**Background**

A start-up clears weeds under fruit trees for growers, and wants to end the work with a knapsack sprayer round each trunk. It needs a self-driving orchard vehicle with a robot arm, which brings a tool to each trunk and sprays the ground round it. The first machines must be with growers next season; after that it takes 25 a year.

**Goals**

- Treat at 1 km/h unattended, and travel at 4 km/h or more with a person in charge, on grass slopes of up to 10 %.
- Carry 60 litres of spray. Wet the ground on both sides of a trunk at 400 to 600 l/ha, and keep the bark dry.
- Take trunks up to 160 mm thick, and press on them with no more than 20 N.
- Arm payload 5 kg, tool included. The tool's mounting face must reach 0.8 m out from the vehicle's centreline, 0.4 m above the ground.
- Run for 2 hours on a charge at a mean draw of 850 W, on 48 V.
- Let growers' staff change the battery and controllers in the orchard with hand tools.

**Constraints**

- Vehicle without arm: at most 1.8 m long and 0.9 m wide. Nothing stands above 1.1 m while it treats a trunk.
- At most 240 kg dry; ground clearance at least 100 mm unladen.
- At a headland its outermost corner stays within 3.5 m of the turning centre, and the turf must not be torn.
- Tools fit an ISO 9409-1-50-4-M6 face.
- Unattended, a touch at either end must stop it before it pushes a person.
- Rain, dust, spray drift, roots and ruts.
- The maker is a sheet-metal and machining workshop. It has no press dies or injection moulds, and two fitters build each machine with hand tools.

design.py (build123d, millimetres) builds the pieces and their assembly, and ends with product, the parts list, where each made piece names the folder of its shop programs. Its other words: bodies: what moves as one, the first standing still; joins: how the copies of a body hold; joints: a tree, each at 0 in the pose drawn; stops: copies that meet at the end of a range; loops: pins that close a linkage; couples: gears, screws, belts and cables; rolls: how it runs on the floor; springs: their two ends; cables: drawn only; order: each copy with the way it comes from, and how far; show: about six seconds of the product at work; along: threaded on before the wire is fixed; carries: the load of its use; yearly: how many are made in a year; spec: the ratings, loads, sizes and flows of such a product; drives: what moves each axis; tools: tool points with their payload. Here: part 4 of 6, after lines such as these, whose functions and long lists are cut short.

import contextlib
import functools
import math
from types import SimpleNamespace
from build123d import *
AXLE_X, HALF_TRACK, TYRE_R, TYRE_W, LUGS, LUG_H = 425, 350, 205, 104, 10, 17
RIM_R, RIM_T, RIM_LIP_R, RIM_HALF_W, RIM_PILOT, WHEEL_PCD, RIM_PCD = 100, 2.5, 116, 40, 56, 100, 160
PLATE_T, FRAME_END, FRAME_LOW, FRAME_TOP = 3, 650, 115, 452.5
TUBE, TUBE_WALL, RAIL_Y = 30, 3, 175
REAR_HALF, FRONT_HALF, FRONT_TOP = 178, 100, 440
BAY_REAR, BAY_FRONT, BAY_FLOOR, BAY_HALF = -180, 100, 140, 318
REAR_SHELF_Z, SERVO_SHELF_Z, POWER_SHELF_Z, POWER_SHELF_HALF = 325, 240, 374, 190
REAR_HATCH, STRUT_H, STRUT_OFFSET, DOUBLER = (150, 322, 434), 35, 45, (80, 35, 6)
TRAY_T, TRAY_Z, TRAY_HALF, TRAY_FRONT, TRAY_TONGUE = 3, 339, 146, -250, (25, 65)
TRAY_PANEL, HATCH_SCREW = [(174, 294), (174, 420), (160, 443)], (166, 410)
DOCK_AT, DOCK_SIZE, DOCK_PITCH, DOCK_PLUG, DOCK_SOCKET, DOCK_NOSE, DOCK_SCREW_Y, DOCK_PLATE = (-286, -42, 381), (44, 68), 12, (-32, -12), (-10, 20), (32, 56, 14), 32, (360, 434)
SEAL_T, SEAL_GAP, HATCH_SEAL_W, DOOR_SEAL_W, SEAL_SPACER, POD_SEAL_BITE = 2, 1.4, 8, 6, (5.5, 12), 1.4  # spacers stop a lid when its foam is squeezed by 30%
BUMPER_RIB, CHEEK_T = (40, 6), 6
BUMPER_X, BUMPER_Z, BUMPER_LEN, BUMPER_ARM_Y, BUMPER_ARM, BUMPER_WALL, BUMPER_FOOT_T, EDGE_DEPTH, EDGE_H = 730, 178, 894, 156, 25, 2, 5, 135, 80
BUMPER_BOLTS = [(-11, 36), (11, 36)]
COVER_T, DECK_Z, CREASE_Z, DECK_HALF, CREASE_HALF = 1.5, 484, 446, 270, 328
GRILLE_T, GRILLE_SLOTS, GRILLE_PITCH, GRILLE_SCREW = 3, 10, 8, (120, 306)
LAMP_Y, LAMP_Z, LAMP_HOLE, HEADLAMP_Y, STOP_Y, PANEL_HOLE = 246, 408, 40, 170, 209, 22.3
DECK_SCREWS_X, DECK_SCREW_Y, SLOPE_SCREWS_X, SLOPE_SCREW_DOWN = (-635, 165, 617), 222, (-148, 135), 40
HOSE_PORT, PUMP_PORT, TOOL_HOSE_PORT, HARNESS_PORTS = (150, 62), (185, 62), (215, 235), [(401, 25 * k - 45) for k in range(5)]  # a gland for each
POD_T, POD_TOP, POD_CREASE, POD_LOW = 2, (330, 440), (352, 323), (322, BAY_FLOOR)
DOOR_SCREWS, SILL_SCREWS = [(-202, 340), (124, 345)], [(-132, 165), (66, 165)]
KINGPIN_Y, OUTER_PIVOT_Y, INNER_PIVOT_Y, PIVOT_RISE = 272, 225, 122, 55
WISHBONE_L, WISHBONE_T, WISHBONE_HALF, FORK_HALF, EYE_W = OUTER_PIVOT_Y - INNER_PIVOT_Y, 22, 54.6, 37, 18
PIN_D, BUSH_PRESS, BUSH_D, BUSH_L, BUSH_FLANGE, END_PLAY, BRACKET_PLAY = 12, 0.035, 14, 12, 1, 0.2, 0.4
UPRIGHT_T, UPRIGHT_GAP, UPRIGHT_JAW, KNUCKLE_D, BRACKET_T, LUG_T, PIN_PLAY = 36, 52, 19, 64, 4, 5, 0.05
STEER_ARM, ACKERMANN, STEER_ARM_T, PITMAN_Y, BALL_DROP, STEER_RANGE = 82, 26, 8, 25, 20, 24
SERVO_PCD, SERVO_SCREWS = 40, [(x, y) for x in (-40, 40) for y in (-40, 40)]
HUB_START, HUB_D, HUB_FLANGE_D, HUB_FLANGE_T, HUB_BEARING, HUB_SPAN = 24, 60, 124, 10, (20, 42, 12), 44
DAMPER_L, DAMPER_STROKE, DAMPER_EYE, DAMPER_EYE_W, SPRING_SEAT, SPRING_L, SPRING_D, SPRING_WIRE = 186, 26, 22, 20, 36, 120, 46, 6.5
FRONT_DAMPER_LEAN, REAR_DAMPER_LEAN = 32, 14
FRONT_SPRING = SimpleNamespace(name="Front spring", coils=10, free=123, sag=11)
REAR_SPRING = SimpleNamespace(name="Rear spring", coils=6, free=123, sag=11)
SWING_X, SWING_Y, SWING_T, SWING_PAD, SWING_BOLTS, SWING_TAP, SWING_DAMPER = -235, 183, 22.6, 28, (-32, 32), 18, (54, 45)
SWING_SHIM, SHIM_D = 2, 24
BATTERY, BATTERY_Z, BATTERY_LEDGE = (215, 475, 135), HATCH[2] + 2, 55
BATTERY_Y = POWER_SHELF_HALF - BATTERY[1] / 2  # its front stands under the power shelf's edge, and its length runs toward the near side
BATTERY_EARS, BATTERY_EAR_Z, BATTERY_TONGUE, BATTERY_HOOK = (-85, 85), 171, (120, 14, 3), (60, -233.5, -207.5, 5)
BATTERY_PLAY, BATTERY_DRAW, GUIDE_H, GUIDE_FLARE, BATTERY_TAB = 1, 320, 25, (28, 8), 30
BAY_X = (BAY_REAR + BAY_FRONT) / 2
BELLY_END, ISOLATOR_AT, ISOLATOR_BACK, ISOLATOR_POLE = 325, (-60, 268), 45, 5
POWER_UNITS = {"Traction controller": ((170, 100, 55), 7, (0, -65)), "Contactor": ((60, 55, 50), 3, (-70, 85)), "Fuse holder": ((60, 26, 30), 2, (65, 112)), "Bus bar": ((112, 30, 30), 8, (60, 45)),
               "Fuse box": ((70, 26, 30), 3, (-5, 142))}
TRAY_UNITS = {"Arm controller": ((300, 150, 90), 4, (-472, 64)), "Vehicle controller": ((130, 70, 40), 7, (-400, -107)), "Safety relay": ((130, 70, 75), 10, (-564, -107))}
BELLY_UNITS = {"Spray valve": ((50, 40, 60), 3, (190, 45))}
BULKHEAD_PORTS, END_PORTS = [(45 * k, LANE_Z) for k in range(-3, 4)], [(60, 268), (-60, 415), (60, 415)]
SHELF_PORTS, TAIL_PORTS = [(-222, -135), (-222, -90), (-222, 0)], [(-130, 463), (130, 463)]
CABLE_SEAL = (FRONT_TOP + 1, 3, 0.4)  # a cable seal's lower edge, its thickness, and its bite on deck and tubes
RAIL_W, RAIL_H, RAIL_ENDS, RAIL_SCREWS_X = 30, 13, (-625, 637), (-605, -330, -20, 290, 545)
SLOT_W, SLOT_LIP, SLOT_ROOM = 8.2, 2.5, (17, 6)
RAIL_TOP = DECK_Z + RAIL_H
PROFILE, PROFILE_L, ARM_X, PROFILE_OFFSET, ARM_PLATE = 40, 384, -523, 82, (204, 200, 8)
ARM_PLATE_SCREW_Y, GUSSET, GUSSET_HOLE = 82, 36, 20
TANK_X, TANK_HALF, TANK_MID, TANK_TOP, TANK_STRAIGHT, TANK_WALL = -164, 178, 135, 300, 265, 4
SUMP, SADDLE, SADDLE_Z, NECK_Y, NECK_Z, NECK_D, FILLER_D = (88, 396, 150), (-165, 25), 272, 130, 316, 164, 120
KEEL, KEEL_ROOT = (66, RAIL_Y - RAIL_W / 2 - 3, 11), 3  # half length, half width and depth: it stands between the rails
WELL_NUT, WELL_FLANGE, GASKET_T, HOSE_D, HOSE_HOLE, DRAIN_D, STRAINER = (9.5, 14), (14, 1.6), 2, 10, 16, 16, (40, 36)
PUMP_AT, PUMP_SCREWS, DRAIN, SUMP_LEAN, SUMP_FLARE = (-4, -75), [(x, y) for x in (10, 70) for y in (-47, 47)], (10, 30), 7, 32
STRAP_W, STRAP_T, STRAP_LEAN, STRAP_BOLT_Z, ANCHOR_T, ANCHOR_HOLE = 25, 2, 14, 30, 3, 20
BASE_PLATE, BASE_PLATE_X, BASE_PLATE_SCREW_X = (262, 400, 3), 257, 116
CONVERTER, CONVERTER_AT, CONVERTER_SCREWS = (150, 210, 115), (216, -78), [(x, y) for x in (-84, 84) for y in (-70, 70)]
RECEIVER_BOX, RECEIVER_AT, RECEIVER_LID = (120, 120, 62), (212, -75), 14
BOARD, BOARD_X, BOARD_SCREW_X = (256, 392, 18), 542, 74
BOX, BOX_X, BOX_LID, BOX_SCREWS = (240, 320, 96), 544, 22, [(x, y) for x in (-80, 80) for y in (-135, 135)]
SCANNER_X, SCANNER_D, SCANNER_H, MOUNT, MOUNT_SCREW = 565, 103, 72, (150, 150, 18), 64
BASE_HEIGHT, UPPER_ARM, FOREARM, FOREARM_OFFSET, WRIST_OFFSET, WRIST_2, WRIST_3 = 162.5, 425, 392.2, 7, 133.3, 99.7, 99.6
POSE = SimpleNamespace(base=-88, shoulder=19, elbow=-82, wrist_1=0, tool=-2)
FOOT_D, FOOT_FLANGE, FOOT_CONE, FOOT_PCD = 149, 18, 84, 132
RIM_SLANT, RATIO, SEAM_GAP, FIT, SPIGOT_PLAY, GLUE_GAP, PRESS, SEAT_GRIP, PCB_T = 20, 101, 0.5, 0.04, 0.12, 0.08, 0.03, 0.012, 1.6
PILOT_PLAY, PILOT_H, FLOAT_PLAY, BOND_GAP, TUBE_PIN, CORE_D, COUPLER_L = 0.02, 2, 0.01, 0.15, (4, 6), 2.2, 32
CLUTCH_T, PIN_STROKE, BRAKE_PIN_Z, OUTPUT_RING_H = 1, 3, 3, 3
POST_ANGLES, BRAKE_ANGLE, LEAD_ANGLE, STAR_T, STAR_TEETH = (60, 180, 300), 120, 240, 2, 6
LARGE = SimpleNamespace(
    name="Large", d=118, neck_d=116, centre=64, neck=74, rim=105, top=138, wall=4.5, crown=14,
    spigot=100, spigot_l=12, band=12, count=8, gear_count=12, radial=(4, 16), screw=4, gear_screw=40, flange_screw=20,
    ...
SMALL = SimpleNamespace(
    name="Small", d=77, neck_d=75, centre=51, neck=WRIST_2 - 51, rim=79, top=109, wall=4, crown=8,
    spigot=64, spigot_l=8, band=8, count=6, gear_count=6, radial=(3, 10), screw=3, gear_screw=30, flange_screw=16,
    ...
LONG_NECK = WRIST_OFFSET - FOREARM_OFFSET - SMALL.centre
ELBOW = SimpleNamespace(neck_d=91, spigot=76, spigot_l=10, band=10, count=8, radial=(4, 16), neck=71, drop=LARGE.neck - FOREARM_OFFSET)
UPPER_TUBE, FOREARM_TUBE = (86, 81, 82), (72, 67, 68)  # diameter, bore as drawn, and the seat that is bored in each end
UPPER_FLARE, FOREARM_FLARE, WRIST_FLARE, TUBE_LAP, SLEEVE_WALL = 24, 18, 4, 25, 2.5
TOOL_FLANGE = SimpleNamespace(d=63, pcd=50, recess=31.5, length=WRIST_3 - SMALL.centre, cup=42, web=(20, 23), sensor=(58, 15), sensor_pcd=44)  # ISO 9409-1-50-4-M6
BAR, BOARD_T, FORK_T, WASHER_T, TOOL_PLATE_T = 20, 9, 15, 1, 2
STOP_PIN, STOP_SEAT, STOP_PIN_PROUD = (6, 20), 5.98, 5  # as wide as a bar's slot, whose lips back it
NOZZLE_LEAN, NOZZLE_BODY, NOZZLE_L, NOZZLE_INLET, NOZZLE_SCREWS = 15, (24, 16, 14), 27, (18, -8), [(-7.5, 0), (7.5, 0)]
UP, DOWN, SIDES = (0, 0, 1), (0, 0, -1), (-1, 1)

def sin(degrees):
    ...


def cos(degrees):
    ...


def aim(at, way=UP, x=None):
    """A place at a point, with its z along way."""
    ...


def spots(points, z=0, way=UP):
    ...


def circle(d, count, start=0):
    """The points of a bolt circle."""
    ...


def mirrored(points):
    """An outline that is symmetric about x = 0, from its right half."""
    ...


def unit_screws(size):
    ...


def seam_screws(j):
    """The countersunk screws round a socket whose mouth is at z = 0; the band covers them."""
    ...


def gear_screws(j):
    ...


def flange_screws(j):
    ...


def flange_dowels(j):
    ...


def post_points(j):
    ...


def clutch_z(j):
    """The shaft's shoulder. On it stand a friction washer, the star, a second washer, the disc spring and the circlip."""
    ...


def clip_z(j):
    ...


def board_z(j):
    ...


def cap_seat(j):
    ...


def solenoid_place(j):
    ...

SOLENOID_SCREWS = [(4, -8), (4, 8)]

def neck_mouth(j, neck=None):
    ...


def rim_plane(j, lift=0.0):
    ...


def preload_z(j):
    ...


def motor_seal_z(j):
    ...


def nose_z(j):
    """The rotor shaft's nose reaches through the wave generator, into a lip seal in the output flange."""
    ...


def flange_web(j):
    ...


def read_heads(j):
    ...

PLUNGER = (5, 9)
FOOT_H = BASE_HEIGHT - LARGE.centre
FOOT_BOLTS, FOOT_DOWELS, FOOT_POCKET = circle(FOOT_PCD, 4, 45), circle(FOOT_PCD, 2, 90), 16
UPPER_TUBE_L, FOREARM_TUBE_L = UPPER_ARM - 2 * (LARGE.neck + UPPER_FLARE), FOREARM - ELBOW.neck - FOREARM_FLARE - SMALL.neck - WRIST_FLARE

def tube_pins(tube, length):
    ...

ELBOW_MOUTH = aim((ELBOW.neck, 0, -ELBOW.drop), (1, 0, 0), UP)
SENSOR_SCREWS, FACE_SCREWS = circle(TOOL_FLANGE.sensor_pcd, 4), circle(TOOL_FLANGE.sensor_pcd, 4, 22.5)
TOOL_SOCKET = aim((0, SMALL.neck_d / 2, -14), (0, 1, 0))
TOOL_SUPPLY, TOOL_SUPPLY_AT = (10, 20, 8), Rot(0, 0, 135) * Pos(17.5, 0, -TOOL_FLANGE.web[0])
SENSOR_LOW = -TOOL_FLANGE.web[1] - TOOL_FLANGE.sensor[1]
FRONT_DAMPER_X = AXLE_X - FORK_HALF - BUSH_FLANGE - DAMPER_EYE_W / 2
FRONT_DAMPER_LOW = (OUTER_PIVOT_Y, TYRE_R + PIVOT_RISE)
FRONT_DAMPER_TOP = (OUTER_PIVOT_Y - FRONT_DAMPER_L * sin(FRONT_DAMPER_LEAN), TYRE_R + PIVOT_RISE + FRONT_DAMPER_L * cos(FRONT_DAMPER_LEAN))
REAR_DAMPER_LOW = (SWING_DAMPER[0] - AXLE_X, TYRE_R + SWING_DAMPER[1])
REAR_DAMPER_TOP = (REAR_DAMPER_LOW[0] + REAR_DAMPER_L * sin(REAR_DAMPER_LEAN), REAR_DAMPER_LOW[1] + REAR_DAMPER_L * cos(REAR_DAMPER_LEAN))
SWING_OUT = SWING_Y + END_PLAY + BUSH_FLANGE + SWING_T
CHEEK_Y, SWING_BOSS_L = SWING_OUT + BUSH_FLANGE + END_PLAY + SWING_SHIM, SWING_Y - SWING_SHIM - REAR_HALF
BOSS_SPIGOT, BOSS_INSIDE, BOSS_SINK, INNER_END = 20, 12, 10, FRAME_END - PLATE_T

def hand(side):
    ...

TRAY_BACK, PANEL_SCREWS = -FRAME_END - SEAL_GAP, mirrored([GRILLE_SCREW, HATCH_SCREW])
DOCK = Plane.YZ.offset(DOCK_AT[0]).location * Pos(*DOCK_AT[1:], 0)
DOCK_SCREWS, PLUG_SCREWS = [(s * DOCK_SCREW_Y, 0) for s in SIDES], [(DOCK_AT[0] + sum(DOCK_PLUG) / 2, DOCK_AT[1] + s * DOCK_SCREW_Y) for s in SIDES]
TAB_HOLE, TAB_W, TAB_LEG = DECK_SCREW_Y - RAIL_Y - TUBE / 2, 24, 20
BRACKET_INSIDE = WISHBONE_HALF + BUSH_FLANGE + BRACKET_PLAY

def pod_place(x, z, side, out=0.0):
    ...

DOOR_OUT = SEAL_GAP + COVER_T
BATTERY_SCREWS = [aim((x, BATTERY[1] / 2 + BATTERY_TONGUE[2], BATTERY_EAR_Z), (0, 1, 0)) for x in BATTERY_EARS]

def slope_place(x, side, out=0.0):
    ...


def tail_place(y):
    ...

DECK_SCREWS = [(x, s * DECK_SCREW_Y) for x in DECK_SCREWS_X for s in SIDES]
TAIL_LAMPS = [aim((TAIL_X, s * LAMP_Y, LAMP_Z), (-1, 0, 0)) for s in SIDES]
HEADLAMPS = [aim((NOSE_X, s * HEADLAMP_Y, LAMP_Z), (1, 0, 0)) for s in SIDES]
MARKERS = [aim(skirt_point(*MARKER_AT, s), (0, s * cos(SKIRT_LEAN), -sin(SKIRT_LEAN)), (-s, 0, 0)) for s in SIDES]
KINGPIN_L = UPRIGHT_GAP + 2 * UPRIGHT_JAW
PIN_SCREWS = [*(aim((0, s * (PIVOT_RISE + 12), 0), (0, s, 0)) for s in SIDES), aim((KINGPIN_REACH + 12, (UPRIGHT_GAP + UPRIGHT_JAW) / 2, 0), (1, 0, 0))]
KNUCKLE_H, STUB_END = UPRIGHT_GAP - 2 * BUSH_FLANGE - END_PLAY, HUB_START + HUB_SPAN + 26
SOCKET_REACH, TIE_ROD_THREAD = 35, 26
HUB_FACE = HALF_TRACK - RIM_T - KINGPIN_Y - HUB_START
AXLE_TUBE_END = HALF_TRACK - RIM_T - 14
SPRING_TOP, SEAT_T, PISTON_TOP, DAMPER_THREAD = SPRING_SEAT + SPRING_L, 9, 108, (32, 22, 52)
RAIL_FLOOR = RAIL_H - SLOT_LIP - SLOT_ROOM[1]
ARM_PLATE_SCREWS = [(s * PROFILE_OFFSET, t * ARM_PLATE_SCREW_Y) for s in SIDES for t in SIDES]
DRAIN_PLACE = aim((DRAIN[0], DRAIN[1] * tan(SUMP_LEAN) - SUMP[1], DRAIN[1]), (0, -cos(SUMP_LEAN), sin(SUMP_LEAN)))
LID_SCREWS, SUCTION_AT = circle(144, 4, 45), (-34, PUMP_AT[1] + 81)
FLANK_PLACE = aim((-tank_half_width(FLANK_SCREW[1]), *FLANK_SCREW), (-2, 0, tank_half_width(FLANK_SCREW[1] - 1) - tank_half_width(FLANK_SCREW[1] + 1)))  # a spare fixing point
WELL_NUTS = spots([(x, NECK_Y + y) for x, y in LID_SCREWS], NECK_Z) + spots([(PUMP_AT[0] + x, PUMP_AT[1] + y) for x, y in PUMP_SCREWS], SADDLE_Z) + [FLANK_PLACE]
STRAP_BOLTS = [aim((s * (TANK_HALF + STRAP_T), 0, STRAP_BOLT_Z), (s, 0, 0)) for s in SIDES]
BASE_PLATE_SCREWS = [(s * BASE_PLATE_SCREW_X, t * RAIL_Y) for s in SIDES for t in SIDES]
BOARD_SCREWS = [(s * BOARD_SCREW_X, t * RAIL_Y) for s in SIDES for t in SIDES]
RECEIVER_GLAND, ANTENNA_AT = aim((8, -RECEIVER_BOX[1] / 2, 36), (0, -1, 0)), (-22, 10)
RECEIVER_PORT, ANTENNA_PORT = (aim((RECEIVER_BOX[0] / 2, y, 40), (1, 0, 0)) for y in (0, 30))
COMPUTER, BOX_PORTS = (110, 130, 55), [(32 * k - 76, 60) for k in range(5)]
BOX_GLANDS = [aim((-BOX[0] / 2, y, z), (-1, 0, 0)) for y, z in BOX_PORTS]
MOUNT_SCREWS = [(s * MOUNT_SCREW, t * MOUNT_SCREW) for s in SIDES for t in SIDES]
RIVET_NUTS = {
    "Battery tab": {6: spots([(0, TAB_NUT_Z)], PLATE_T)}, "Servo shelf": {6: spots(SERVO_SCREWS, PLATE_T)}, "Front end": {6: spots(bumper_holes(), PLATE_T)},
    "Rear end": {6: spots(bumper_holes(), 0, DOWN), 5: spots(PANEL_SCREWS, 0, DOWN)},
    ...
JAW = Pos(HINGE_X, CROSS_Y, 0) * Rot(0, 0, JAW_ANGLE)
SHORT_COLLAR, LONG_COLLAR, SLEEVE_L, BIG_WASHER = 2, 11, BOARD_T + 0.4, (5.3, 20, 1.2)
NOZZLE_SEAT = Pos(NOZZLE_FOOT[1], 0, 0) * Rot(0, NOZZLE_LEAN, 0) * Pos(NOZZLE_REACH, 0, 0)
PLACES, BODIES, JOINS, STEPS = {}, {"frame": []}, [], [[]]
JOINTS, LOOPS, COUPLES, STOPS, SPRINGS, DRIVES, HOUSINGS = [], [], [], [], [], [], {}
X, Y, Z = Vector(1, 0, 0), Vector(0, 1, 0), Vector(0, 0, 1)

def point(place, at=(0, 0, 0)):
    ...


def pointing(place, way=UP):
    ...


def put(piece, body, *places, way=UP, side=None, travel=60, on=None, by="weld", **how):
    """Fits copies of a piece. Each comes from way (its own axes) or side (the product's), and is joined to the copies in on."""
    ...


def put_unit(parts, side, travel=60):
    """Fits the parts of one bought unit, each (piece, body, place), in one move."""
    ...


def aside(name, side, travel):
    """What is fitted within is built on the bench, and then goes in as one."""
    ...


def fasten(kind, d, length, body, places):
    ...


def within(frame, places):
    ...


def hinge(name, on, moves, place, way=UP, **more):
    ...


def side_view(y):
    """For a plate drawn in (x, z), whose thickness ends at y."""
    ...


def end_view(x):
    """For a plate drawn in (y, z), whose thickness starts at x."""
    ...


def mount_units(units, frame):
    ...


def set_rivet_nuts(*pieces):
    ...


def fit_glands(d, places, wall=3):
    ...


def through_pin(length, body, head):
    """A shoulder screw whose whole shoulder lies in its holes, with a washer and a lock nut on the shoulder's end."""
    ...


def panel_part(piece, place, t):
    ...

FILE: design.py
def build_frame():
    floor = put("Bay floor", "frame", Pos(BAY_X, 0, BAY_FLOOR))
    rear = put("Bulkhead", "frame", end_view(BAY_REAR - PLATE_T), side=-X, on=floor)
    front = put("Bulkhead", "frame", end_view(BAY_FRONT), side=X, on=floor)
    ledges = [put("Battery ledge", "frame", Pos(BAY_X, 0, BATTERY_Z) * Rot(0, 0, turn), way=(-1, 0, 0), travel=30, on=bulkhead) for turn, bulkhead in ((180, rear), (0, front))]
    for s, ledge in zip(SIDES, ledges):
        put("Battery guide", "frame", aim((BAY_X + s * (BATTERY[0] / 2 + BATTERY_PLAY), 0, BATTERY_Z + GUIDE_H / 2), X * -s, Y), side=Z, on=ledge)
    put("Battery stop", "frame", side_view(BATTERY_Y - BATTERY[1] / 2 - 0.5) * Pos(BAY_X, BATTERY_Z, 0), side=Z, on=[rear, front])
    put("Battery catch", "frame", Pos(BAY_X, BATTERY_Y + BATTERY_HOOK[2] + BATTERY_DRAW, BATTERY_Z), on=ledges)
    power = put("Power shelf", "frame", Pos(BAY_X, 0, POWER_SHELF_Z - PLATE_T), travel=120, on=[rear, front])
    put("Battery tab", "frame", *(aim((BAY_X + x, POWER_SHELF_HALF - PLATE_T, POWER_SHELF_Z), Y, -X) for x in BATTERY_EARS), side=Z, on=power)
    shelf = put("Rear shelf", "frame", Pos(0, 0, REAR_SHELF_Z - PLATE_T), side=-X, on=rear)
    belly = put("Belly plate", "frame", Pos(0, 0, BAY_FLOOR), side=X, on=front)
    rear_sides, front_sides = [], []
    for s in SIDES:
        rear_sides.append(put("Rear side", "frame", side_view(s * (REAR_HALF - PLATE_T / 2) + PLATE_T / 2), side=Y * s, on=[rear, shelf]))
        front_sides.append(put("Front side", "frame", side_view(s * (FRONT_HALF - PLATE_T / 2) + PLATE_T / 2), side=Y * s, on=[front, belly]))
    put("Servo shelf", "frame", Pos(AXLE_X, 0, SERVO_SHELF_Z), travel=220, on=front_sides)
    put("Dock plate", "frame", end_view(DOCK_AT[0]), side=Z, travel=110, on=rear_sides)
    put("Cross strut", "frame", end_view(FRONT_DAMPER_X - BRACKET_T / 2) * Pos(0, FRONT_DAMPER_TOP[1], -DAMPER_EYE_W / 2), side=Z, on=front_sides)
    put("Cross strut", "frame", *(end_view(AXLE_X + e * STRUT_OFFSET - BRACKET_T / 2) * Pos(0, TYRE_R - PIVOT_RISE, 0) for e in SIDES), side=-Z, on=front_sides)
    tail = put("Rear end", "frame", end_view(-FRAME_END), side=-X, on=rear_sides)
    rib = put("Bumper rib", "frame", aim((INNER_END, 0, BUMPER_Z), UP, Y), side=X, on=front_sides)
    nose = put("Front end", "frame", end_view(INNER_END), side=X, on=[*front_sides, rib])
    for s, rear_side, front_side in zip(SIDES, rear_sides, front_sides):
        put("Swing boss", "frame", aim((SWING_X, s * REAR_HALF, TYRE_R), Y * s), on=rear_side)
        put("Swing cheek", "frame", side_view(s * (CHEEK_Y + CHEEK_T / 2) + CHEEK_T / 2) * Pos(SWING_X, TYRE_R, 0), side=Y * s, on=rear)
        doubler = put("Damper doubler", "frame", aim((REAR_DAMPER_TOP[0], s * (REAR_HALF - PLATE_T), REAR_DAMPER_TOP[1]), Y * -s, X * s), on=rear_side)
        put("Damper boss", "frame", aim((REAR_DAMPER_TOP[0], s * REAR_HALF, REAR_DAMPER_TOP[1]), Y * s), on=[rear_side, doubler])
        put("Pivot bracket", "frame", *(aim((AXLE_X, s * FRONT_HALF, TYRE_R + t * PIVOT_RISE), Y * s, X) for t in SIDES), on=front_side)
        put("Damper lug", "frame", *(aim((FRONT_DAMPER_X + e * DAMPER_EYE_W / 2, s * FRONT_DAMPER_TOP[0], FRONT_DAMPER_TOP[1]), X * e, Y * s) for e in SIDES), side=Y * s, on=front_side)
        tube = put("Frame tube", "frame", Pos(0, s * RAIL_Y, FRAME_TOP + TUBE / 2), on=[rear, front, tail, nose, rear_side])
        put("Cover tab", "frame", *(aim((x, s * (RAIL_Y + TUBE / 2), DECK_Z - COVER_T), UP, Y * s) for x in DECK_SCREWS_X), side=Y * s, on=tube)
        for x, bulkhead in zip(SLOPE_SCREWS_X, (rear, front)):
            put("Cover tab", "frame", slope_place(x, s, -COVER_T) * Pos(-TAB_HOLE, 0, 0), side=X, on=bulkhead)
        put(f"{hand(s).title()} pod wall", "frame", Pos(0, 0, 0), side=Y * s, on=[rear, front])
    set_rivet_nuts(*(piece for piece in RIVET_NUTS if piece in PLACES))
    for e, plate, ports in zip(SIDES, (tail, nose), ([END_PORTS[0], *TAIL_PORTS], END_PORTS)):
        put("Frame grommet", "frame", *(aim((e * FRAME_END, y, z), X * e) for y, z in ports), travel=12, on=plate, by="snap")
    put("Frame grommet", "frame", *spots(SHELF_PORTS, REAR_SHELF_Z), travel=12, on=shelf, by="snap")
    put("Rear cable seal", "frame", end_view(BAY_REAR - PLATE_T - CABLE_SEAL[1]), side=Z, on=rear, by="glue")
    put("Front cable seal", "frame", end_view(BAY_FRONT + PLATE_T), side=Z, on=front, by="glue")
    put("Hatch seal", "frame", end_view(-FRAME_END - SEAL_T), side=-X, on=tail, by="glue")
    put("Seal spacer", "frame", *(aim((-FRAME_END, y, z), -X) for y, z in PANEL_SCREWS), travel=10, on=tail, by="glue")
    for s in SIDES:
        wall, pod = f"{hand(s).title()} pod wall-1", Pos(BAY_X, 0, 0) * Rot(0, 0, 90 - 90 * s)
        put("Pod seal", "frame", pod, on=wall, by="glue")
        put("Door seal", "frame", pod, side=Y * s, on=wall, by="glue")
        put("Seal spacer", "frame", *(pod_place(x, z, s) for x, z in DOOR_SCREWS), travel=10, on=wall, by="glue")


def bushes(body, holder, places):
    return put("Bush", body, *places, travel=BUSH_L, on=holder, by="press")


def fit_damper(name, coil, low, lean, axis, carrier):
    """A coil-over between a pin of carrier and the frame; lean is the way from its lower eye to its upper one."""
    place = aim(low, lean, axis)
    sunk, body, piston, ends = place * Pos(0, 0, -coil.sag), f"{name} damper", f"{name} damper rod", [-coil.sag, DAMPER_STROKE - coil.sag]
    tube, plunger = put_unit([("Damper body", body, place), ("Damper rod", piston, sunk)], lean)
    spring = put(coil.name, "frame", place * Pos(0, 0, SPRING_SEAT), way=DOWN, travel=DAMPER_L)
    put("Spring seat", body, place * Pos(0, 0, SPRING_SEAT), way=DOWN, travel=55)
    hinge(f"{name} damper foot", carrier, body, place, (1, 0, 0))
    JOINTS.append({"name": f"{name} spring", "type": "slide", "on": body, "moves": piston, "at": point(sunk, (0, 0, PISTON_TOP)), "axis": pointing(place, DOWN), "range": ends})
    STOPS.extend({"joint": f"{name} spring", "at": at, "between": [plunger, tube]} for at in ends)
    LOOPS.append({"between": [piston, "frame"], "at": point(sunk, (0, 0, DAMPER_L)), "axis": list(axis)})
    SPRINGS.append({"copy": spring, "from": [body, point(place, (0, 0, SPRING_SEAT))], "to": [piston, point(sunk, (0, 0, SPRING_TOP))]})


def fit_wheel(body, x, side):
    """A tyre between two rim halves, bolted to its hub."""
    place = aim((x, side * HALF_TRACK, TYRE_R), Y * side, X) * Rot(0, 0, 20 * side)
    with aside(body, Y * side, 120):
        tyre = put("Tyre", body, aim((x, side * HALF_TRACK, TYRE_R), Y, X))
        put("Rim half", body, place, place * Rot(180, 0, 0), travel=110, on=tyre, by="press")  # the tube's air presses the beads home
        fasten("Hex bolt", 8, 16, body, within(place, spots(circle(RIM_PCD, 4, 45), -RIM_T, DOWN)))
        put("Lock nut M8", body, *within(place, spots(circle(RIM_PCD, 4, 45), RIM_T)), travel=20)
    fasten("Hex bolt", 10, 16, body, within(place, spots(circle(WHEEL_PCD, 4), RIM_T)))
    return tyre


def build_steering():
    servo = Pos(AXLE_X, 0, SERVO_SHELF_Z + PLATE_T)
    case, output = put_unit([("Servo case", "frame", servo), ("Servo output", "pitman arm", servo)], Z, 260)
    fasten("Cap screw", 6, 20, "frame", within(servo, spots(SERVO_SCREWS, 8)))
    pitman = Pos(AXLE_X, 0, TYRE_R)
    put("Pitman arm", "pitman arm", pitman, path=[[0, 0, -8], [150, 0, 0], [0, 0, -100]])
    fasten("Cap screw", 6, 20, "pitman arm", within(pitman, spots(circle(SERVO_PCD, 4, 45), -STEER_ARM_T / 2, DOWN)))
    hinge("steering", "frame", "pitman arm", pitman, range=[-STEER_RANGE, STEER_RANGE])
    DRIVES.append({"joint": "steering", "by": [case, output], "rated": 60, "peak": 100, "speed": 40, "brake": True})


def build_front_corner(s):
    name = f"{hand(s)} front"
    upright, knuckle, wheel, tie = (f"{name} {word}" for word in ("upright", "knuckle", "wheel", "tie rod"))
    centre = aim((AXLE_X, s * OUTER_PIVOT_Y, TYRE_R), X * s, Y * s)
    stub = aim((AXLE_X, s * KINGPIN_Y, TYRE_R), Y * s, X)
    with aside(f"{name} suspension", Y * s, 120):
        post = put("Upright", upright, centre)
        with aside(knuckle, Y * s, 60):
            head = put("Knuckle", knuckle, stub)
            put("Steering arm", knuckle, aim(stub.position, Z * s, X), side=-X, on=head)
            bushes(knuckle, head, [aim(stub.position + Z * t * KNUCKLE_H / 2, Z * t) for t in SIDES])
        through_pin(KINGPIN_L, upright, Pos(stub.position + Z * KINGPIN_L / 2))
        for t, level in zip(SIDES, ("lower", "upper")):
            arm, z = f"{name} {level} wishbone", TYRE_R + t * PIVOT_RISE
            inner, outer = Vector(AXLE_X, s * INNER_PIVOT_Y, z), Vector(AXLE_X, s * OUTER_PIVOT_Y, z)
            with aside(arm, Y * -s, 50):
                bone = put("Wishbone", arm, aim(inner, UP, X * s))
                bushes(arm, bone, [aim(inner + X * e * WISHBONE_HALF, X * e) for e in SIDES] + [aim(outer + X * e * (UPRIGHT_T / 2 + END_PLAY + BUSH_FLANGE), X * -e) for e in SIDES])
            hinge(f"{name} {level} pivot", "frame", arm, aim(inner, X))
            if t < 0:
                put("Pivot pin", upright, aim(outer, -X), travel=80, on=post, by="press")
                hinge(f"{name} upright pivot", arm, upright, aim(outer, X))
        lean = Vector(0, -s * sin(FRONT_DAMPER_LEAN), cos(FRONT_DAMPER_LEAN))
        with aside(f"{name} coil-over", -X, 60):
            fit_damper(name, FRONT_SPRING, (FRONT_DAMPER_X, s * FRONT_DAMPER_LOW[0], FRONT_DAMPER_LOW[1]), lean, X, upright)
        put("Damper pin", upright, aim(outer, -X), travel=100, on=post, by="press")
        fasten("Set screw", 5, 6, upright, within(centre, PIN_SCREWS))
        LOOPS.append({"between": [arm, upright], "at": list(outer), "axis": list(X)})
    for t in SIDES:
        through_pin(120, "frame", aim((AXLE_X + BRACKET_INSIDE + BRACKET_T, s * INNER_PIVOT_Y, TYRE_R + t * PIVOT_RISE), X))
    through_pin(30, "frame", aim((FRONT_DAMPER_X - DAMPER_EYE_W / 2 - LUG_T, s * FRONT_DAMPER_TOP[0], FRONT_DAMPER_TOP[1]), -X))
    hinge(f"{name} kingpin", upright, knuckle, Pos(stub.position))

    balls = [Vector(AXLE_X - STEER_ARM, s * y, TYRE_R - STEER_ARM_T / 2 - BALL_DROP) for y in (PITMAN_Y, KINGPIN_Y - ACKERMANN)]
    rod_place = aim((balls[0] + balls[1]) / 2 - Z * 2.5, Y)
    with aside(tie, -Z, 120):
        put("Tie rod", tie, rod_place)
        for ball, way, carrier in zip(balls, (Y * s, Y * -s), ("pitman arm", knuckle)):
            put("Thin nut M10", tie, aim(ball - Z * 2.5 + way * SOCKET_REACH, way), side=-way, travel=25)
            put_unit([("Ball socket", tie, aim(ball, UP, way)), ("Ball stud", carrier, Pos(ball))], -way, 20)
    for ball, carrier in zip(balls, ("pitman arm", knuckle)):
        way = {"path": [[0, 0, 14], [-15, 0, 0], [0, 0, 280]]} if carrier == "pitman arm" else {"travel": 14}
        put("Lock nut M10", carrier, Pos(ball + Z * (BALL_DROP + STEER_ARM_T)), **way)
    # Toe is set by half turns of a ball socket, and locked by its thin nut.
    JOINTS.append({"name": tie, "type": "ball", "on": "pitman arm", "moves": tie, "at": list(balls[0]), "axis": list(Y * s)})
    LOOPS.append({"between": [tie, knuckle], "type": "ball", "at": list(balls[1]), "axis": list(Y * s)})

    seat = stub * Pos(0, 0, HUB_START)
    with aside(f"{name} hub", Y * s, 80):
        hub = put("Hub", wheel, seat * Rot(0, 0, 20 * s))
        for z, way in ((0, -s), (HUB_SPAN - HUB_BEARING[2], s)):
            inner_ring, outer_ring = put_unit([("Hub bearing inner", knuckle, seat * Pos(0, 0, z)), ("Hub bearing outer", wheel, seat * Pos(0, 0, z))], Y * way, 30)
            JOINS.append([outer_ring, hub, "press"])
            if not z:
                put("Hub spacer", knuckle, seat * Pos(0, 0, HUB_BEARING[2]), travel=50)
    put("Hub washer", knuckle, seat * Pos(0, 0, HUB_SPAN), travel=30)
    put("Lock nut M16", knuckle, seat * Pos(0, 0, HUB_SPAN + 4), travel=25)
    put("Hub cap", wheel, seat * Pos(0, 0, HUB_FACE + 7), travel=30, on=hub, by="press")
    hinge(wheel, knuckle, wheel, seat, (0, 0, s))
    return [wheel, fit_wheel(wheel, AXLE_X, s)]


def build_rear_axle():
    centre, wheels = Pos(-AXLE_X, 0, TYRE_R), []
    with aside("rear axle", -Z, 200):
        faces = [aim((-AXLE_X, s * (HALF_TRACK - RIM_T), TYRE_R), Y * s, X) * Rot(0, 0, 20 * s) for s in SIDES]
        case, *shafts = put_unit([("Transaxle", "rear axle", centre), *(("Half shaft", f"{hand(s)} rear wheel", face) for s, face in zip(SIDES, faces))], Z)
        for s in SIDES:
            y = s * (SWING_OUT - SWING_T / 2)
            with aside(f"{hand(s)} trailing arm", Z, 60):
                arm = put("Trailing arm", "rear axle", aim((-AXLE_X, y, TYRE_R), -Y, X))
                bushes("rear axle", arm, [aim((SWING_X, y + t * SWING_T / 2, TYRE_R), Y * t) for t in SIDES])
            fasten("Cap screw", 8, 25, "rear axle", within(centre, spots([(x, y) for x in SWING_BOLTS], SWING_PAD - 10, DOWN)))
    hinge("swing", "frame", "rear axle", aim((SWING_X, 0, TYRE_R), Y))
    for s, shaft in zip(SIDES, shafts):
        name, wheel = f"{hand(s)} rear", f"{hand(s)} rear wheel"
        put("Shim pack", "frame", *(aim((SWING_X, s * (y - SWING_SHIM), TYRE_R), Y * s) for y in (SWING_Y, CHEEK_Y)), side=-Z, travel=110)
        through_pin(50, "frame", aim((SWING_X, s * (CHEEK_Y + CHEEK_T), TYRE_R), Y * s))
        with aside(f"{name} coil-over", Y * s, 50):
            fit_damper(name, REAR_SPRING, (REAR_DAMPER_LOW[0], s * (SWING_OUT + DAMPER_EYE_W / 2), REAR_DAMPER_LOW[1]), Vector(sin(REAR_DAMPER_LEAN), 0, cos(REAR_DAMPER_LEAN)), Y, "rear axle")
        put("Shoulder screw 12x30", "frame", aim((REAR_DAMPER_TOP[0], s * (SWING_OUT + DAMPER_EYE_W), REAR_DAMPER_TOP[1]), Y * s), travel=50)
        head = aim((REAR_DAMPER_LOW[0], s * (SWING_OUT - SWING_T + 45), REAR_DAMPER_LOW[1]), Y * s)
        put("Washer M12", "rear axle", head * Pos(0, 0, -2.5), travel=10)
        through_pin(45, "rear axle", head)
        hinge(wheel, "rear axle", wheel, aim((-AXLE_X, s * (AXLE_TUBE_END - 20), TYRE_R), Y))
        # A spring engages the differential's lock whenever the brake is on, and the controller does if one wheel spins: the wheel with the better grip then drives and holds.
        # One motor turns both wheels through the differential: each has half its torque, at the mean speed
        DRIVES.append({"joint": wheel, "by": [case, shaft], "rated": 75, "peak": 150, "speed": 390, "brake": True, **({"with": "near rear wheel"} if s > 0 else {})})
        wheels.append([wheel, fit_wheel(wheel, -AXLE_X, s)])
    return wheels


BAY, POWER_SHELF = Pos(BAY_X, BATTERY_Y, BATTERY_Z), Pos(BAY_X, 0, POWER_SHELF_Z)
TRAY, BELLY = Pos(0, 0, TRAY_Z), Pos(0, 0, BAY_FLOOR + PLATE_T)
ISOLATOR, ARM_SOCKET = aim((-FRAME_END, *ISOLATOR_AT), -X, Y), Pos(ARM_X, 0, DECK_Z)


def build_electrics():
    panel_part("Isolator", ISOLATOR, PLATE_T)
    put("Isolator boot", "frame", ISOLATOR, way=DOWN, travel=30, on="Isolator-1", by="press")
    put("Dock socket", "frame", DOCK, way=DOWN, travel=30)
    fasten("Cap screw", 5, 16, "frame", within(DOCK, spots(DOCK_SCREWS, -3, DOWN)))
    for units, frame in ((POWER_UNITS, POWER_SHELF), (BELLY_UNITS, BELLY)):
        mount_units(units, frame)


SLOT_NUTS_X = sorted([ARM_X - PROFILE_OFFSET + PROFILE / 2 + GUSSET_HOLE, ARM_X + PROFILE_OFFSET - PROFILE / 2 - GUSSET_HOLE,
                      *(x + s * half for x, half in ((TANK_X, TANK_HALF + ANCHOR_HOLE), (BASE_PLATE_X, BASE_PLATE_SCREW_X), (BOARD_X, BOARD_SCREW_X)) for s in SIDES)])


def build_body():
    with aside("cover", Z, 160):
        deck = put("Deck", "frame", Pos(0, 0, 0))
        tail = put("Tail panel", "frame", Pos(0, 0, 0), side=-X, on=deck)
        nose = put("Nose panel", "frame", Pos(0, 0, 0), side=X, on=deck)
        put("Tail lamp", "frame", *TAIL_LAMPS, travel=25, on=tail, by="snap")
        put("Headlamp", "frame", *HEADLAMPS, travel=25, on=nose, by="snap")
        put("Marker lamp", "frame", *MARKERS, on=deck, by="glue")
        panel_part("Stop button", tail_place(-STOP_Y), COVER_T)
        panel_part("Charging socket", tail_place(STOP_Y), COVER_T)
        panel_part("Arm socket", ARM_SOCKET, COVER_T)
        fit_glands(16, spots([HOSE_PORT], DECK_Z), COVER_T)
        fit_glands(12, spots([PUMP_PORT, TOOL_HOSE_PORT, *HARNESS_PORTS], DECK_Z), COVER_T)
    fasten("Button screw", 5, 12, "frame", spots(DECK_SCREWS, DECK_Z) + [slope_place(x, s) for s in SIDES for x in SLOPE_SCREWS_X])
    put("Battery", "frame", BAY, path=[[0, BATTERY_DRAW - 5, 0], [0, 0, BATTERY_HOOK[3] + 1], [0, 365, 0]])
    fasten("Cap screw", 6, 16, "frame", within(BAY, BATTERY_SCREWS))
    with aside("controllers", -X, 540):
        tray = put("Controller tray", "frame", Pos(0, 0, 0))
        put("Tray panel", "frame", end_view(TRAY_BACK - TRAY_T), side=-X, on=tray)
        set_rivet_nuts("Controller tray")
        mount_units(TRAY_UNITS, TRAY)
        put("Dock plug", "frame", DOCK, side=Z, travel=100)
        fasten("Cap screw", 5, 16, "frame", spots(PLUG_SCREWS, TRAY_Z + 3))
    fasten("Button screw", 5, 16, "frame", [aim((TRAY_BACK - TRAY_T, y, z), -X) for y, z in mirrored([HATCH_SCREW])])
    for s in SIDES:
        rail = put("Rail", "frame", Pos(0, s * RAIL_Y, DECK_Z))
        fasten("Countersunk screw", 5, 20, "frame", spots([(x, s * RAIL_Y) for x in RAIL_SCREWS_X], DECK_Z + RAIL_FLOOR))
        for x in SLOT_NUTS_X:
            put("Slot nut", "frame", Pos(x, s * RAIL_Y, RAIL_TOP - SLOT_LIP), side=X, travel=round(RAIL_ENDS[1] - x + 12))
        put("Rail cap", "frame", Pos(RAIL_ENDS[0], s * RAIL_Y, DECK_Z), side=-X, travel=15, on=rail, by="glue")
        put(f"{hand(s).title()} door", "frame", Pos(0, 0, 0), side=Y * s, travel=80)
        sill = pod_place(0, POD_LOW[1], s)
        put("Sill", "frame", aim(sill.position, Vector(pointing(sill)) * -s, X) * Pos(0, 0, -COVER_T * (s > 0)), side=Y * s)
        fasten("Button screw", 4, 12, "frame", [pod_place(x, z, s, DOOR_OUT + 0.02) for x, z in DOOR_SCREWS] + [pod_place(x, z, s, COVER_T) for x, z in SILL_SCREWS])
    put("Grille", "frame", Pos(0, 0, 0), side=-X, travel=70)
    fasten("Button screw", 5, 20, "frame", [aim((TRAY_BACK - TRAY_T - GRILLE_T, y, z), -X) for y, z in mirrored([GRILLE_SCREW])])
    for e in SIDES:
        feet = [aim((e * FRAME_END, s * BUMPER_ARM_Y, BUMPER_Z), X * e, Y * e) for s in SIDES]
        with aside("rear bumper" if e < 0 else "front bumper", X * e, 40):
            beam = put("Bumper beam", "frame", aim((e * (BUMPER_X + TUBE / 2), -BUMPER_LEN / 2, BUMPER_Z), Y, X))
            for foot in feet:
                arm = put("Bumper arm", "frame", foot * Pos(0, 0, BUMPER_FOOT_T), way=DOWN, on=beam)
                put("Bumper foot", "frame", foot, way=DOWN, on=arm)
            put("Tube plug", "frame", *(aim((e * (BUMPER_X + TUBE / 2), s * BUMPER_LEN / 2, BUMPER_Z), Y * s, X) for s in SIDES), travel=15, on=beam, by="press")
            put("Safety edge", "frame", aim((e * (BUMPER_X + TUBE), 0, BUMPER_Z), Y, X * e), side=X * e, on=beam, by="glue")
        fasten("Cap screw", 6, 20, "frame", [foot * place for foot in feet for place in spots(BUMPER_BOLTS, BUMPER_FOOT_T)])


TANK, ARM_BASE = Pos(TANK_X, 0, RAIL_TOP), Pos(ARM_X, 0, RAIL_TOP + PROFILE + ARM_PLATE[2])
PUMP, CONVERTER_PLACE = TANK * Pos(*PUMP_AT, SADDLE_Z + WELL_FLANGE[1]), Pos(*CONVERTER_AT, RAIL_TOP + BASE_PLATE[2])
RECEIVER, COMPUTER_BOX = Pos(*RECEIVER_AT, RAIL_TOP + BASE_PLATE[2] + CONVERTER[2]), Pos(BOX_X, 0, RAIL_TOP + BOARD[2])
SCANNER = Pos(SCANNER_X, 0, RAIL_TOP + BOARD[2] + BOX[2] + BOX_LID + MOUNT[2])


def build_arm_mount():
    with aside("arm mount", Z, 60):
        plate = ARM_BASE * Pos(0, 0, -ARM_PLATE[2])
        base = put("Arm plate", "frame", plate)
        put("Dowel 8x16", "frame", *within(plate, spots(FOOT_DOWELS)), travel=20, on=base, by="press")
        put("Arm grommet", "frame", ARM_BASE, travel=15, on=base, by="snap")
        put("Foot", "frame", ARM_BASE)
        fasten("Cap screw", 8, 40, "frame", within(ARM_BASE, spots(FOOT_BOLTS, FOOT_FLANGE)))
        put("Lock nut M8", "frame", *within(plate, spots(FOOT_BOLTS, 0, DOWN)), travel=18)
        for e in SIDES:
            x, z = ARM_X + e * PROFILE_OFFSET, RAIL_TOP + PROFILE / 2
            with aside("rear cross profile" if e < 0 else "front cross profile", -Z, 30):
                put("Cross profile", "frame", aim((x, 0, z), Y * e, X * -e))
                for s in SIDES:
                    put("Slot nut", "frame", aim((x, s * ARM_PLATE_SCREW_Y, z + PROFILE / 2 - SLOT_LIP), UP, Y), side=Y * s, travel=130)
                    put("Slot nut", "frame", aim((x - e * (PROFILE / 2 - SLOT_LIP), s * RAIL_Y, RAIL_TOP + GUSSET_HOLE), X * -e, Y), side=Y * s, travel=40)
                    corner = aim((x - e * PROFILE / 2, s * RAIL_Y, RAIL_TOP), UP, X * -e)
                    put("Corner bracket", "frame", corner, way=(1, 0, 0), travel=20)
                    fasten("Button screw", 6, 12, "frame", [corner * aim((5, 0, GUSSET_HOLE), X)])
        fasten("Button screw", 6, 16, "frame", within(ARM_BASE, spots(ARM_PLATE_SCREWS)))
    fasten("Button screw", 6, 12, "frame", spots([(x, s * RAIL_Y) for x in SLOT_NUTS_X[:2] for s in SIDES], RAIL_TOP + 5))


def build_sprayer():
    for e in SIDES:
        anchors = [aim((TANK_X + e * TANK_HALF, s * RAIL_Y, RAIL_TOP), UP, X * e) for s in SIDES]
        put("Strap anchor", "frame", *anchors, travel=70)
        fasten("Button screw", 6, 10, "frame", [anchor * Pos(ANCHOR_HOLE, 0, ANCHOR_T) for anchor in anchors])
    set_rivet_nuts("Strap anchor")
    tank = put("Tank", "frame", TANK, travel=120, on=["Rail-1", "Rail-2"], by="rests")
    # The drain plug and the well nuts go in loose and swell as they are screwed up
    put("Drain plug", "frame", TANK * DRAIN_PLACE, travel=12, on=tank, by="press")
    put("Well nut", "frame", *within(TANK, WELL_NUTS), travel=16, on=tank, by="press")
    fasten("Button screw", 5, 16, "frame", [TANK * FLANK_PLACE * Pos(0, 0, WELL_FLANGE[1])])
    put("Hose grommet", "frame", TANK * Pos(*SUCTION_AT, SADDLE_Z), travel=10, on=tank, by="snap")
    put("Strainer", "frame", TANK * Pos(*SUCTION_AT, TANK_WALL - KEEL[2]), path=[[0, 0, 30], [-SUCTION_AT[0], NECK_Y - SUCTION_AT[1], 0], [0, 0, NECK_Z]], on=tank, by="rests")
    for s in SIDES:
        strap = TANK * Pos(0, s * RAIL_Y, 0)
        put(f"{hand(s).title()} strap", "frame", strap, on=tank, by="tie", in_place="tied")
        put("Large washer M5", "frame", *within(strap, STRAP_BOLTS), travel=10)
        fasten("Button screw", 5, 16, "frame", [strap * place * Pos(0, 0, BIG_WASHER[2]) for place in STRAP_BOLTS])
    put("Lid gasket", "frame", TANK * Pos(0, NECK_Y, NECK_Z), travel=15)
    neck = TANK * Pos(0, NECK_Y, NECK_Z + WELL_FLANGE[1])
    put("Lid ring", "frame", neck, travel=15)
    fasten("Button screw", 5, 20, "frame", within(neck, spots(LID_SCREWS, 3)))
    put("Tank lid", "frame", neck, travel=20)
    put_unit([(piece, "frame", PUMP) for piece in ("Pump motor", "Pump head", "Pump switch")], Z)
    fasten("Button screw", 5, 20, "frame", within(PUMP, spots(PUMP_SCREWS, 4)))

def build_sensors():
    plate = Pos(BASE_PLATE_X, 0, RAIL_TOP)
    put("Base plate", "frame", plate)
    set_rivet_nuts("Base plate")
    fasten("Button screw", 6, 10, "frame", within(plate, spots(BASE_PLATE_SCREWS, BASE_PLATE[2])))
    converter = put("Converter", "frame", CONVERTER_PLACE)
    fasten("Cap screw", 5, 20, "frame", within(CONVERTER_PLACE, spots(CONVERTER_SCREWS, 8)))
    box = put("Receiver box", "frame", RECEIVER, on=converter, by="glue")
    fit_glands(16, within(RECEIVER, [RECEIVER_GLAND, RECEIVER_PORT]))
    fit_glands(12, [RECEIVER * ANTENNA_PORT])
    put("Receiver", "frame", RECEIVER * Pos(0, 10, 3), travel=70, on=box, by="glue")
    lid = put("Receiver lid", "frame", RECEIVER * Pos(0, 0, RECEIVER_BOX[2]))
    put("Antenna", "frame", RECEIVER * Pos(*ANTENNA_AT, RECEIVER_BOX[2] + RECEIVER_LID), on=lid, by="glue")
    board = Pos(BOARD_X, 0, RAIL_TOP)
    put("Deck board", "frame", board)
    fasten("Button screw", 6, 25, "frame", within(board, spots(BOARD_SCREWS, BOARD[2])))
    put("Computer box", "frame", COMPUTER_BOX)
    put("Tapping screw 4.2x19", "frame", *within(COMPUTER_BOX, spots(BOX_SCREWS, 3)), travel=21)
    fit_glands(16, within(COMPUTER_BOX, BOX_GLANDS))
    put("Computer", "frame", COMPUTER_BOX * Pos(0, 0, 12), travel=100)
    fasten("Cap screw", 5, 12, "frame", within(COMPUTER_BOX, spots(unit_screws(COMPUTER), 15)))
    mount = SCANNER * Pos(0, 0, -MOUNT[2])
    with aside("computer lid", Z, 30):
        lid = put("Computer lid", "frame", COMPUTER_BOX * Pos(0, 0, BOX[2]))  # each box's lid screws and seal are part of it
        with aside("scanner", Z, 30):
            put("Scanner mount", "frame", mount, on=lid, by="glue")  # bedded in sealant, which closes its screws' holes
            put_unit([("Scanner", "frame", SCANNER), ("Scanner window", "frame", SCANNER)], Z)
            put("Large washer M6", "frame", SCANNER * aim((0, 0, -5), DOWN), travel=20)
            fasten("Button screw", 6, 16, "frame", [SCANNER * aim((0, 0, -6.6), DOWN)])
        fasten("Button screw", 4, 12, "frame", within(mount, spots(MOUNT_SCREWS, 4)))
        put("Lock nut M4", "frame", *within(mount, spots(MOUNT_SCREWS, -3, DOWN)), travel=10)


# The links' frames: x along the link, -y toward the upper arm's side.
SHOULDER = ARM_BASE * Pos(0, 0, BASE_HEIGHT) * Rot(0, 0, POSE.base)
UPPER = SHOULDER * Rot(0, -POSE.shoulder, 0)
FORE = UPPER * Pos(UPPER_ARM, 0, 0) * Rot(0, -POSE.elbow, 0)
WRIST = FORE * Pos(FOREARM, -WRIST_OFFSET, 0) * Rot(0, POSE.shoulder + POSE.elbow - POSE.wrist_1, 0)
HEAD = WRIST * Pos(WRIST_2, 0, 0)
TOOL = Pos((HEAD * Pos(0, 0, -WRIST_3)).position) * Rot(0, 0, POSE.tool)
FOOT_MOUTH, TOOL_MOUTH = ARM_BASE * Pos(0, 0, FOOT_H), TOOL * Pos(0, 0, TOOL_FLANGE.length)
SEAMS = {"base": SHOULDER * aim((0, 0, -LARGE.centre), Z, -Y), "shoulder": UPPER * aim((0, -LARGE.neck, 0), -Y, X), "elbow": UPPER * aim((UPPER_ARM, -LARGE.neck, 0), -Y, -X),
         "wrist 1": FORE * aim((FOREARM, -FOREARM_OFFSET - SMALL.centre, 0), Y, -X), "wrist 2": WRIST * aim((SMALL.centre, 0, 0), -X, Y), "wrist 3": HEAD * aim((0, 0, -SMALL.centre), Z, -X)}
ELBOW_PLACE = FORE * aim((0, -LARGE.neck, 0), -Y, X)


def fit_clutch(name, j, seam, rotor):
    """The brake's star, between keyed washers under a disc spring: when the pin catches it at speed, it slips and the rotor runs down."""
    place, slipping = seam * Pos(0, 0, clutch_z(j)), f"{name} brake star"
    put(f"{j.name} friction washer", rotor, place, travel=20)
    star = put(f"{j.name} brake star", slipping, place * Pos(0, 0, CLUTCH_T), travel=20)
    washer = put(f"{j.name} friction washer", rotor, place * Pos(0, 0, CLUTCH_T + STAR_T), travel=20)
    put(f"{j.name} clutch spring", rotor, seam * aim((0, 0, clip_z(j)), DOWN), way=DOWN, travel=20)
    put(f"{j.name} circlip", rotor, seam * Pos(0, 0, clip_z(j)), travel=12)
    hinge(f"{name} brake clutch", rotor, slipping, place * Pos(0, 0, CLUTCH_T + STAR_T / 2), holds_by=[washer, star])


def fit_brake_pin(name, place, body):
    joint = f"{name} brake pin"
    case, pin = put_unit([("Brake solenoid", body, place), ("Brake pin", joint, place)], pointing(place), 50)
    JOINTS.append({"name": joint, "type": "slide", "on": body, "moves": joint, "at": point(place, (PLUNGER[0], 0, BRAKE_PIN_Z)), "axis": pointing(place, (-1, 0, 0)), "range": [0, PIN_STROKE],
                   "holds_by": [case, pin]})
    STOPS.extend({"joint": joint, "at": at, "between": [pin, case]} for at in (0, PIN_STROKE))


def build_joint(name, j, housing_piece, body, out, mouth, limits):
    """A joint whose housing belongs to body, and whose flange goes into the socket at mouth, which belongs to out."""
    seam, rotor, size = SEAMS[name], f"{name} rotor", j.name
    front, rear, width = Vector(pointing(seam, DOWN)), Vector(pointing(seam)), j.bearing[2]
    housing = put(housing_piece, body, seam)
    with aside(f"{name} motor", front, j.top):
        cup = put(f"{size} motor cup", body, seam)
        stator = put(f"{size} stator", body, seam, way=DOWN, on=cup, by="glue")
        with aside(rotor, front, j.top):
            shaft = put(f"{size} rotor shaft", rotor, seam)
            magnets = put(f"{size} rotor", rotor, seam, way=DOWN, travel=70, on=shaft, by="glue")
            rings = [put_unit([(f"{size} bearing inner", rotor, seam * Pos(0, 0, z)), (f"{size} bearing outer", body, seam * Pos(0, 0, z))], way, 40) for z, way in ((j.cup - width, front), (j.floor, rear))]
        put(f"{size} bearing spring", body, seam * Pos(0, 0, preload_z(j)), way=DOWN, travel=40)
        plate = put(f"{size} bearing plate", body, seam, way=DOWN, travel=50)
        put(f"{size} motor seal", body, seam * aim((0, 0, motor_seal_z(j) + j.motor_seal[2]), DOWN), travel=40, on=plate, by="press")
        JOINS.extend([*([inner, shaft, "press"] for inner, outer in rings), [rings[1][1], cup, "press"]])
        fit_clutch(name, j, seam, rotor)
    fit_brake_pin(name, seam * solenoid_place(j), body)
    fasten("Cap screw", 2, 6, body, within(seam * solenoid_place(j), spots(SOLENOID_SCREWS, 1)))
    put(f"{size} motor encoder ring", rotor, seam, travel=40, on=shaft, by="glue")
    _, flex, spline, cam = put_unit([(f"{size} output bearing", body, seam), (f"{size} flexspline", body, seam), (f"{size} circular spline", out, mouth), (f"{size} wave generator", rotor, seam)], front, 50)
    JOINS.append([cam, shaft, "press"])
    fasten("Cap screw", j.screw, j.gear_screw, body, within(seam, spots(gear_screws(j), j.ring, DOWN)))
    put(f"{size} lip seal", body, seam, way=DOWN, travel=10, on=housing, by="press")
    with aside(f"{name} output", front, j.top):
        flange = put(f"{size} output flange", out, mouth)
        put(f"Dowel {j.dowel[0]}x{j.dowel[1]}", out, *within(mouth, spots(flange_dowels(j), flange_web(j))), travel=20, on=flange, by="press")
        tube = put(f"{size} output tube", out, mouth, way=DOWN, travel=j.top, on=flange, by="glue")
        put(f"{size} nose seal", out, mouth * Pos(0, 0, nose_z(j)), travel=j.top, on=flange, by="press")
    fasten("Cap screw", j.screw, j.flange_screw, out, within(mouth, spots(flange_screws(j), flange_web(j), DOWN)))
    put(f"{size} output encoder ring", out, mouth, travel=40, on=tube, by="glue")
    put(f"{size} long post", body, *within(seam, spots(post_points(j), j.seat)), travel=j.top - j.seat)
    with aside(f"{name} board", rear, 40):
        board = put(f"{size} drive board", body, seam * Pos(0, 0, board_z(j)))
        put("Read head", body, *within(seam, spots(read_heads(j), board_z(j))), way=DOWN, travel=10, on=board, by="solder")
    put(f"{size} short post", body, *within(seam, spots(post_points(j), board_z(j) + PCB_T)), travel=25)
    put(f"{size} cap seal", body, seam * rim_plane(j).location, side=rear, travel=60, on=housing, by="glue")
    carried = name in ("base", "shoulder")
    hinge(name, *((out, body) if carried else (body, out)), seam * Pos(0, 0, (j.ring + j.brim) / 2), DOWN if name.startswith("wrist") else UP, range=limits)
    hinge(rotor, body, rotor, seam * Pos(0, 0, j.seat), DOWN if name.startswith("wrist") else UP)
    # The reducer's teeth and rollers are not drawn
    COUPLES.append({"follows": rotor, "drive": name, "ratio": -RATIO if carried else RATIO, "between": [cam, flex if carried else spline], "unit": True})
    DRIVES.append({"joint": name, "by": [stator, magnets], **(dict(rated=110, peak=150) if j is LARGE else dict(rated=14, peak=28)), "speed": 180, "brake": True})
    HOUSINGS[name] = (j, body, out)


def close_seam(j, band, body, mouth):
    """Screws a socket to its spigot, and stretches a band over the heads."""
    fasten("Countersunk screw", *j.radial, body, within(mouth, seam_screws(j)))
    put(band, body, mouth, in_place="opened")  # stretched, and slid along from the next link


def turns(angle, limit=360):
    """The controller's keep-out zones hold the arm off the deck, the tank and the ground."""
    return [-limit - angle, limit - angle]


def build_link(body, tube_piece, pins, ends):
    """A tube bonded between two ends, each (piece, mouth, flare). Two dowels keep the joints' axes parallel; the lead's plug lies in the last end."""
    place = ends[0][1] * Pos(0, 0, ends[0][2])
    tube = put(tube_piece, body, place)
    for (piece, mouth, _), pin in zip(ends, pins):
        end = put(piece, body, mouth, way=DOWN, travel=40, on=tube, by="glue")
        put(f"Dowel {TUBE_PIN[0]}x{TUBE_PIN[1]}", body, place * pin * Pos(0, 0, -TUBE_PIN[1]), travel=10, on=end, by="press")
    put("Arm coupler", body, mouth * Pos(0, 0, TUBE_LAP), way=DOWN, travel=60)


def close_caps():
    """The caps go on last. Until then the top of each board is open, for the lead that comes through the joint's tube."""
    for name, (j, body, _) in HOUSINGS.items():
        put(f"{j.name} cap", body, SEAMS[name], travel=50)
        put(f"Cap screw M{j.post}x8", body, *within(SEAMS[name], spots(post_points(j), cap_seat(j) + j.post)), travel=50)


def build_arm():
    outward = lambda mouth: Vector(pointing(mouth))
    necks = {name: seam * neck_mouth(*((LARGE,) if k < 3 else (SMALL, LONG_NECK if name == "wrist 2" else None))) for k, (name, seam) in enumerate(SEAMS.items())}
    with aside("base joint", Z, 30):
        build_joint("base", LARGE, "Large housing", "shoulder", "frame", FOOT_MOUTH, turns(POSE.base))
    close_seam(LARGE, "Large band", "frame", FOOT_MOUTH)
    with aside("shoulder joint", outward(necks["base"]), 30):
        build_joint("shoulder", LARGE, "Large housing", "upper arm", "shoulder", necks["base"], turns(POSE.shoulder))
    close_seam(LARGE, "Large band", "shoulder", necks["base"])
    with aside("upper arm tube", outward(necks["shoulder"]), 30):
        build_link("upper arm", "Upper tube", tube_pins(UPPER_TUBE, UPPER_TUBE_L), [("Upper tube end", necks[name], UPPER_FLARE) for name in ("shoulder", "elbow")])
    close_seam(LARGE, "Large band", "upper arm", necks["shoulder"])
    with aside("elbow joint", -outward(necks["elbow"]), 30):
        build_joint("elbow", LARGE, "Large housing", "upper arm", "forearm", ELBOW_PLACE, turns(POSE.elbow, 160))
    close_seam(LARGE, "Large band", "upper arm", necks["elbow"])
    put("Elbow", "forearm", ELBOW_PLACE, way=DOWN, travel=30)
    close_seam(LARGE, "Large band", "forearm", ELBOW_PLACE)
    with aside("forearm tube", outward(ELBOW_PLACE * ELBOW_MOUTH), 30):
        build_link("forearm", "Forearm tube", tube_pins(FOREARM_TUBE, FOREARM_TUBE_L), [("Forearm top", ELBOW_PLACE * ELBOW_MOUTH, FOREARM_FLARE), ("Forearm end", necks["wrist 1"], WRIST_FLARE)])
    close_seam(ELBOW, "Elbow band", "forearm", ELBOW_PLACE * ELBOW_MOUTH)
    wrists = [("wrist 1", "Small housing", "forearm", "wrist 1", necks["wrist 2"], POSE.wrist_1 - POSE.shoulder - POSE.elbow), ("wrist 2", "Long neck housing", "wrist 1", "wrist 2", necks["wrist 3"], 0),
              ("wrist 3", "Small housing", "wrist 2", "tool", TOOL_MOUTH, 0)]
    for name, housing, body, out, mouth, angle in wrists:
        with aside(f"{name} joint", -outward(necks[name]), 25):
            build_joint(name, SMALL, housing, body, out, mouth, turns(angle))
        close_seam(SMALL, "Small band", body, necks[name])
    with aside("tool flange", -Z, 25):
        cup = put("Sensor housing", "tool", TOOL_MOUTH)
        put("Tool socket", "tool", TOOL_MOUTH * TOOL_SOCKET, travel=10)
        put("Socket cap", "tool", TOOL_MOUTH * TOOL_SOCKET, travel=10)
        put("Tool supply", "tool", TOOL_MOUTH * TOOL_SUPPLY_AT, travel=25, on=cup, by="glue")
        put("Force sensor", "tool", TOOL_MOUTH * Pos(0, 0, SENSOR_LOW), way=DOWN, travel=30)
        fasten("Cap screw", 4, 10, "tool", within(TOOL_MOUTH, spots(SENSOR_SCREWS, -TOOL_FLANGE.web[0])))
        put("Tool face", "tool", TOOL, way=DOWN, travel=15)
        fasten("Cap screw", 4, 12, "tool", within(TOOL, spots(FACE_SCREWS, 4.6, DOWN)))
    close_seam(SMALL, "Small band", "tool", TOOL_MOUTH)
    close_caps()


def bolt(body, at, head, nut, length, kind="Cap screw"):
    """An M5 screw of the tool or its jaw, with its head at one height and its lock nut at another. Gives the screw."""
    frame, (way, back) = TOOL * JAW if body == "jaw" else TOOL, (UP, DOWN) if head > nut else (DOWN, UP)
    screw = fasten(kind, 5, length, body, [frame * aim((*at, head), way)])
    put("Lock nut M5", body, frame * aim((*at, nut), back), travel=max(length - abs(head - nut), 0) + 3)
    return screw


def fit_roller(name, piece, body, seat, collar):
    """A roller on its bush, which stands on seat. Gives the height of the stack."""
    put("Long roller bush" if collar == LONG_COLLAR else "Short roller bush", body, seat, travel=20)
    put(piece, name, seat * Pos(0, 0, collar + 0.2), travel=15)
    put("Large washer M5", body, seat * Pos(0, 0, collar + SLEEVE_L), travel=10)
    hinge(name, body, name, seat * Pos(0, 0, collar + BOARD_T / 2))
    return collar + SLEEVE_L + BIG_WASHER[2]


def fit_nozzle(body, foot):
    """A nozzle on its bracket, whose foot the next bolt clamps."""
    seat = foot * NOZZLE_SEAT
    with aside(f"{body} nozzle", -Z, 30):
        put("Nozzle bracket", body, foot)
        put("Nozzle", body, seat * Pos(0, 0, -TOOL_PLATE_T), way=DOWN, travel=20)
        fasten("Cap screw", 4, 10, body, within(seat, spots(NOZZLE_SCREWS)))


def fit_stop_pin(body, bar, face):
    d, length = STOP_PIN
    return put(f"Dowel {d}x{length}", body, face * Pos(0, 0, STOP_PIN_PROUD - length), travel=length, on=bar, by="press")
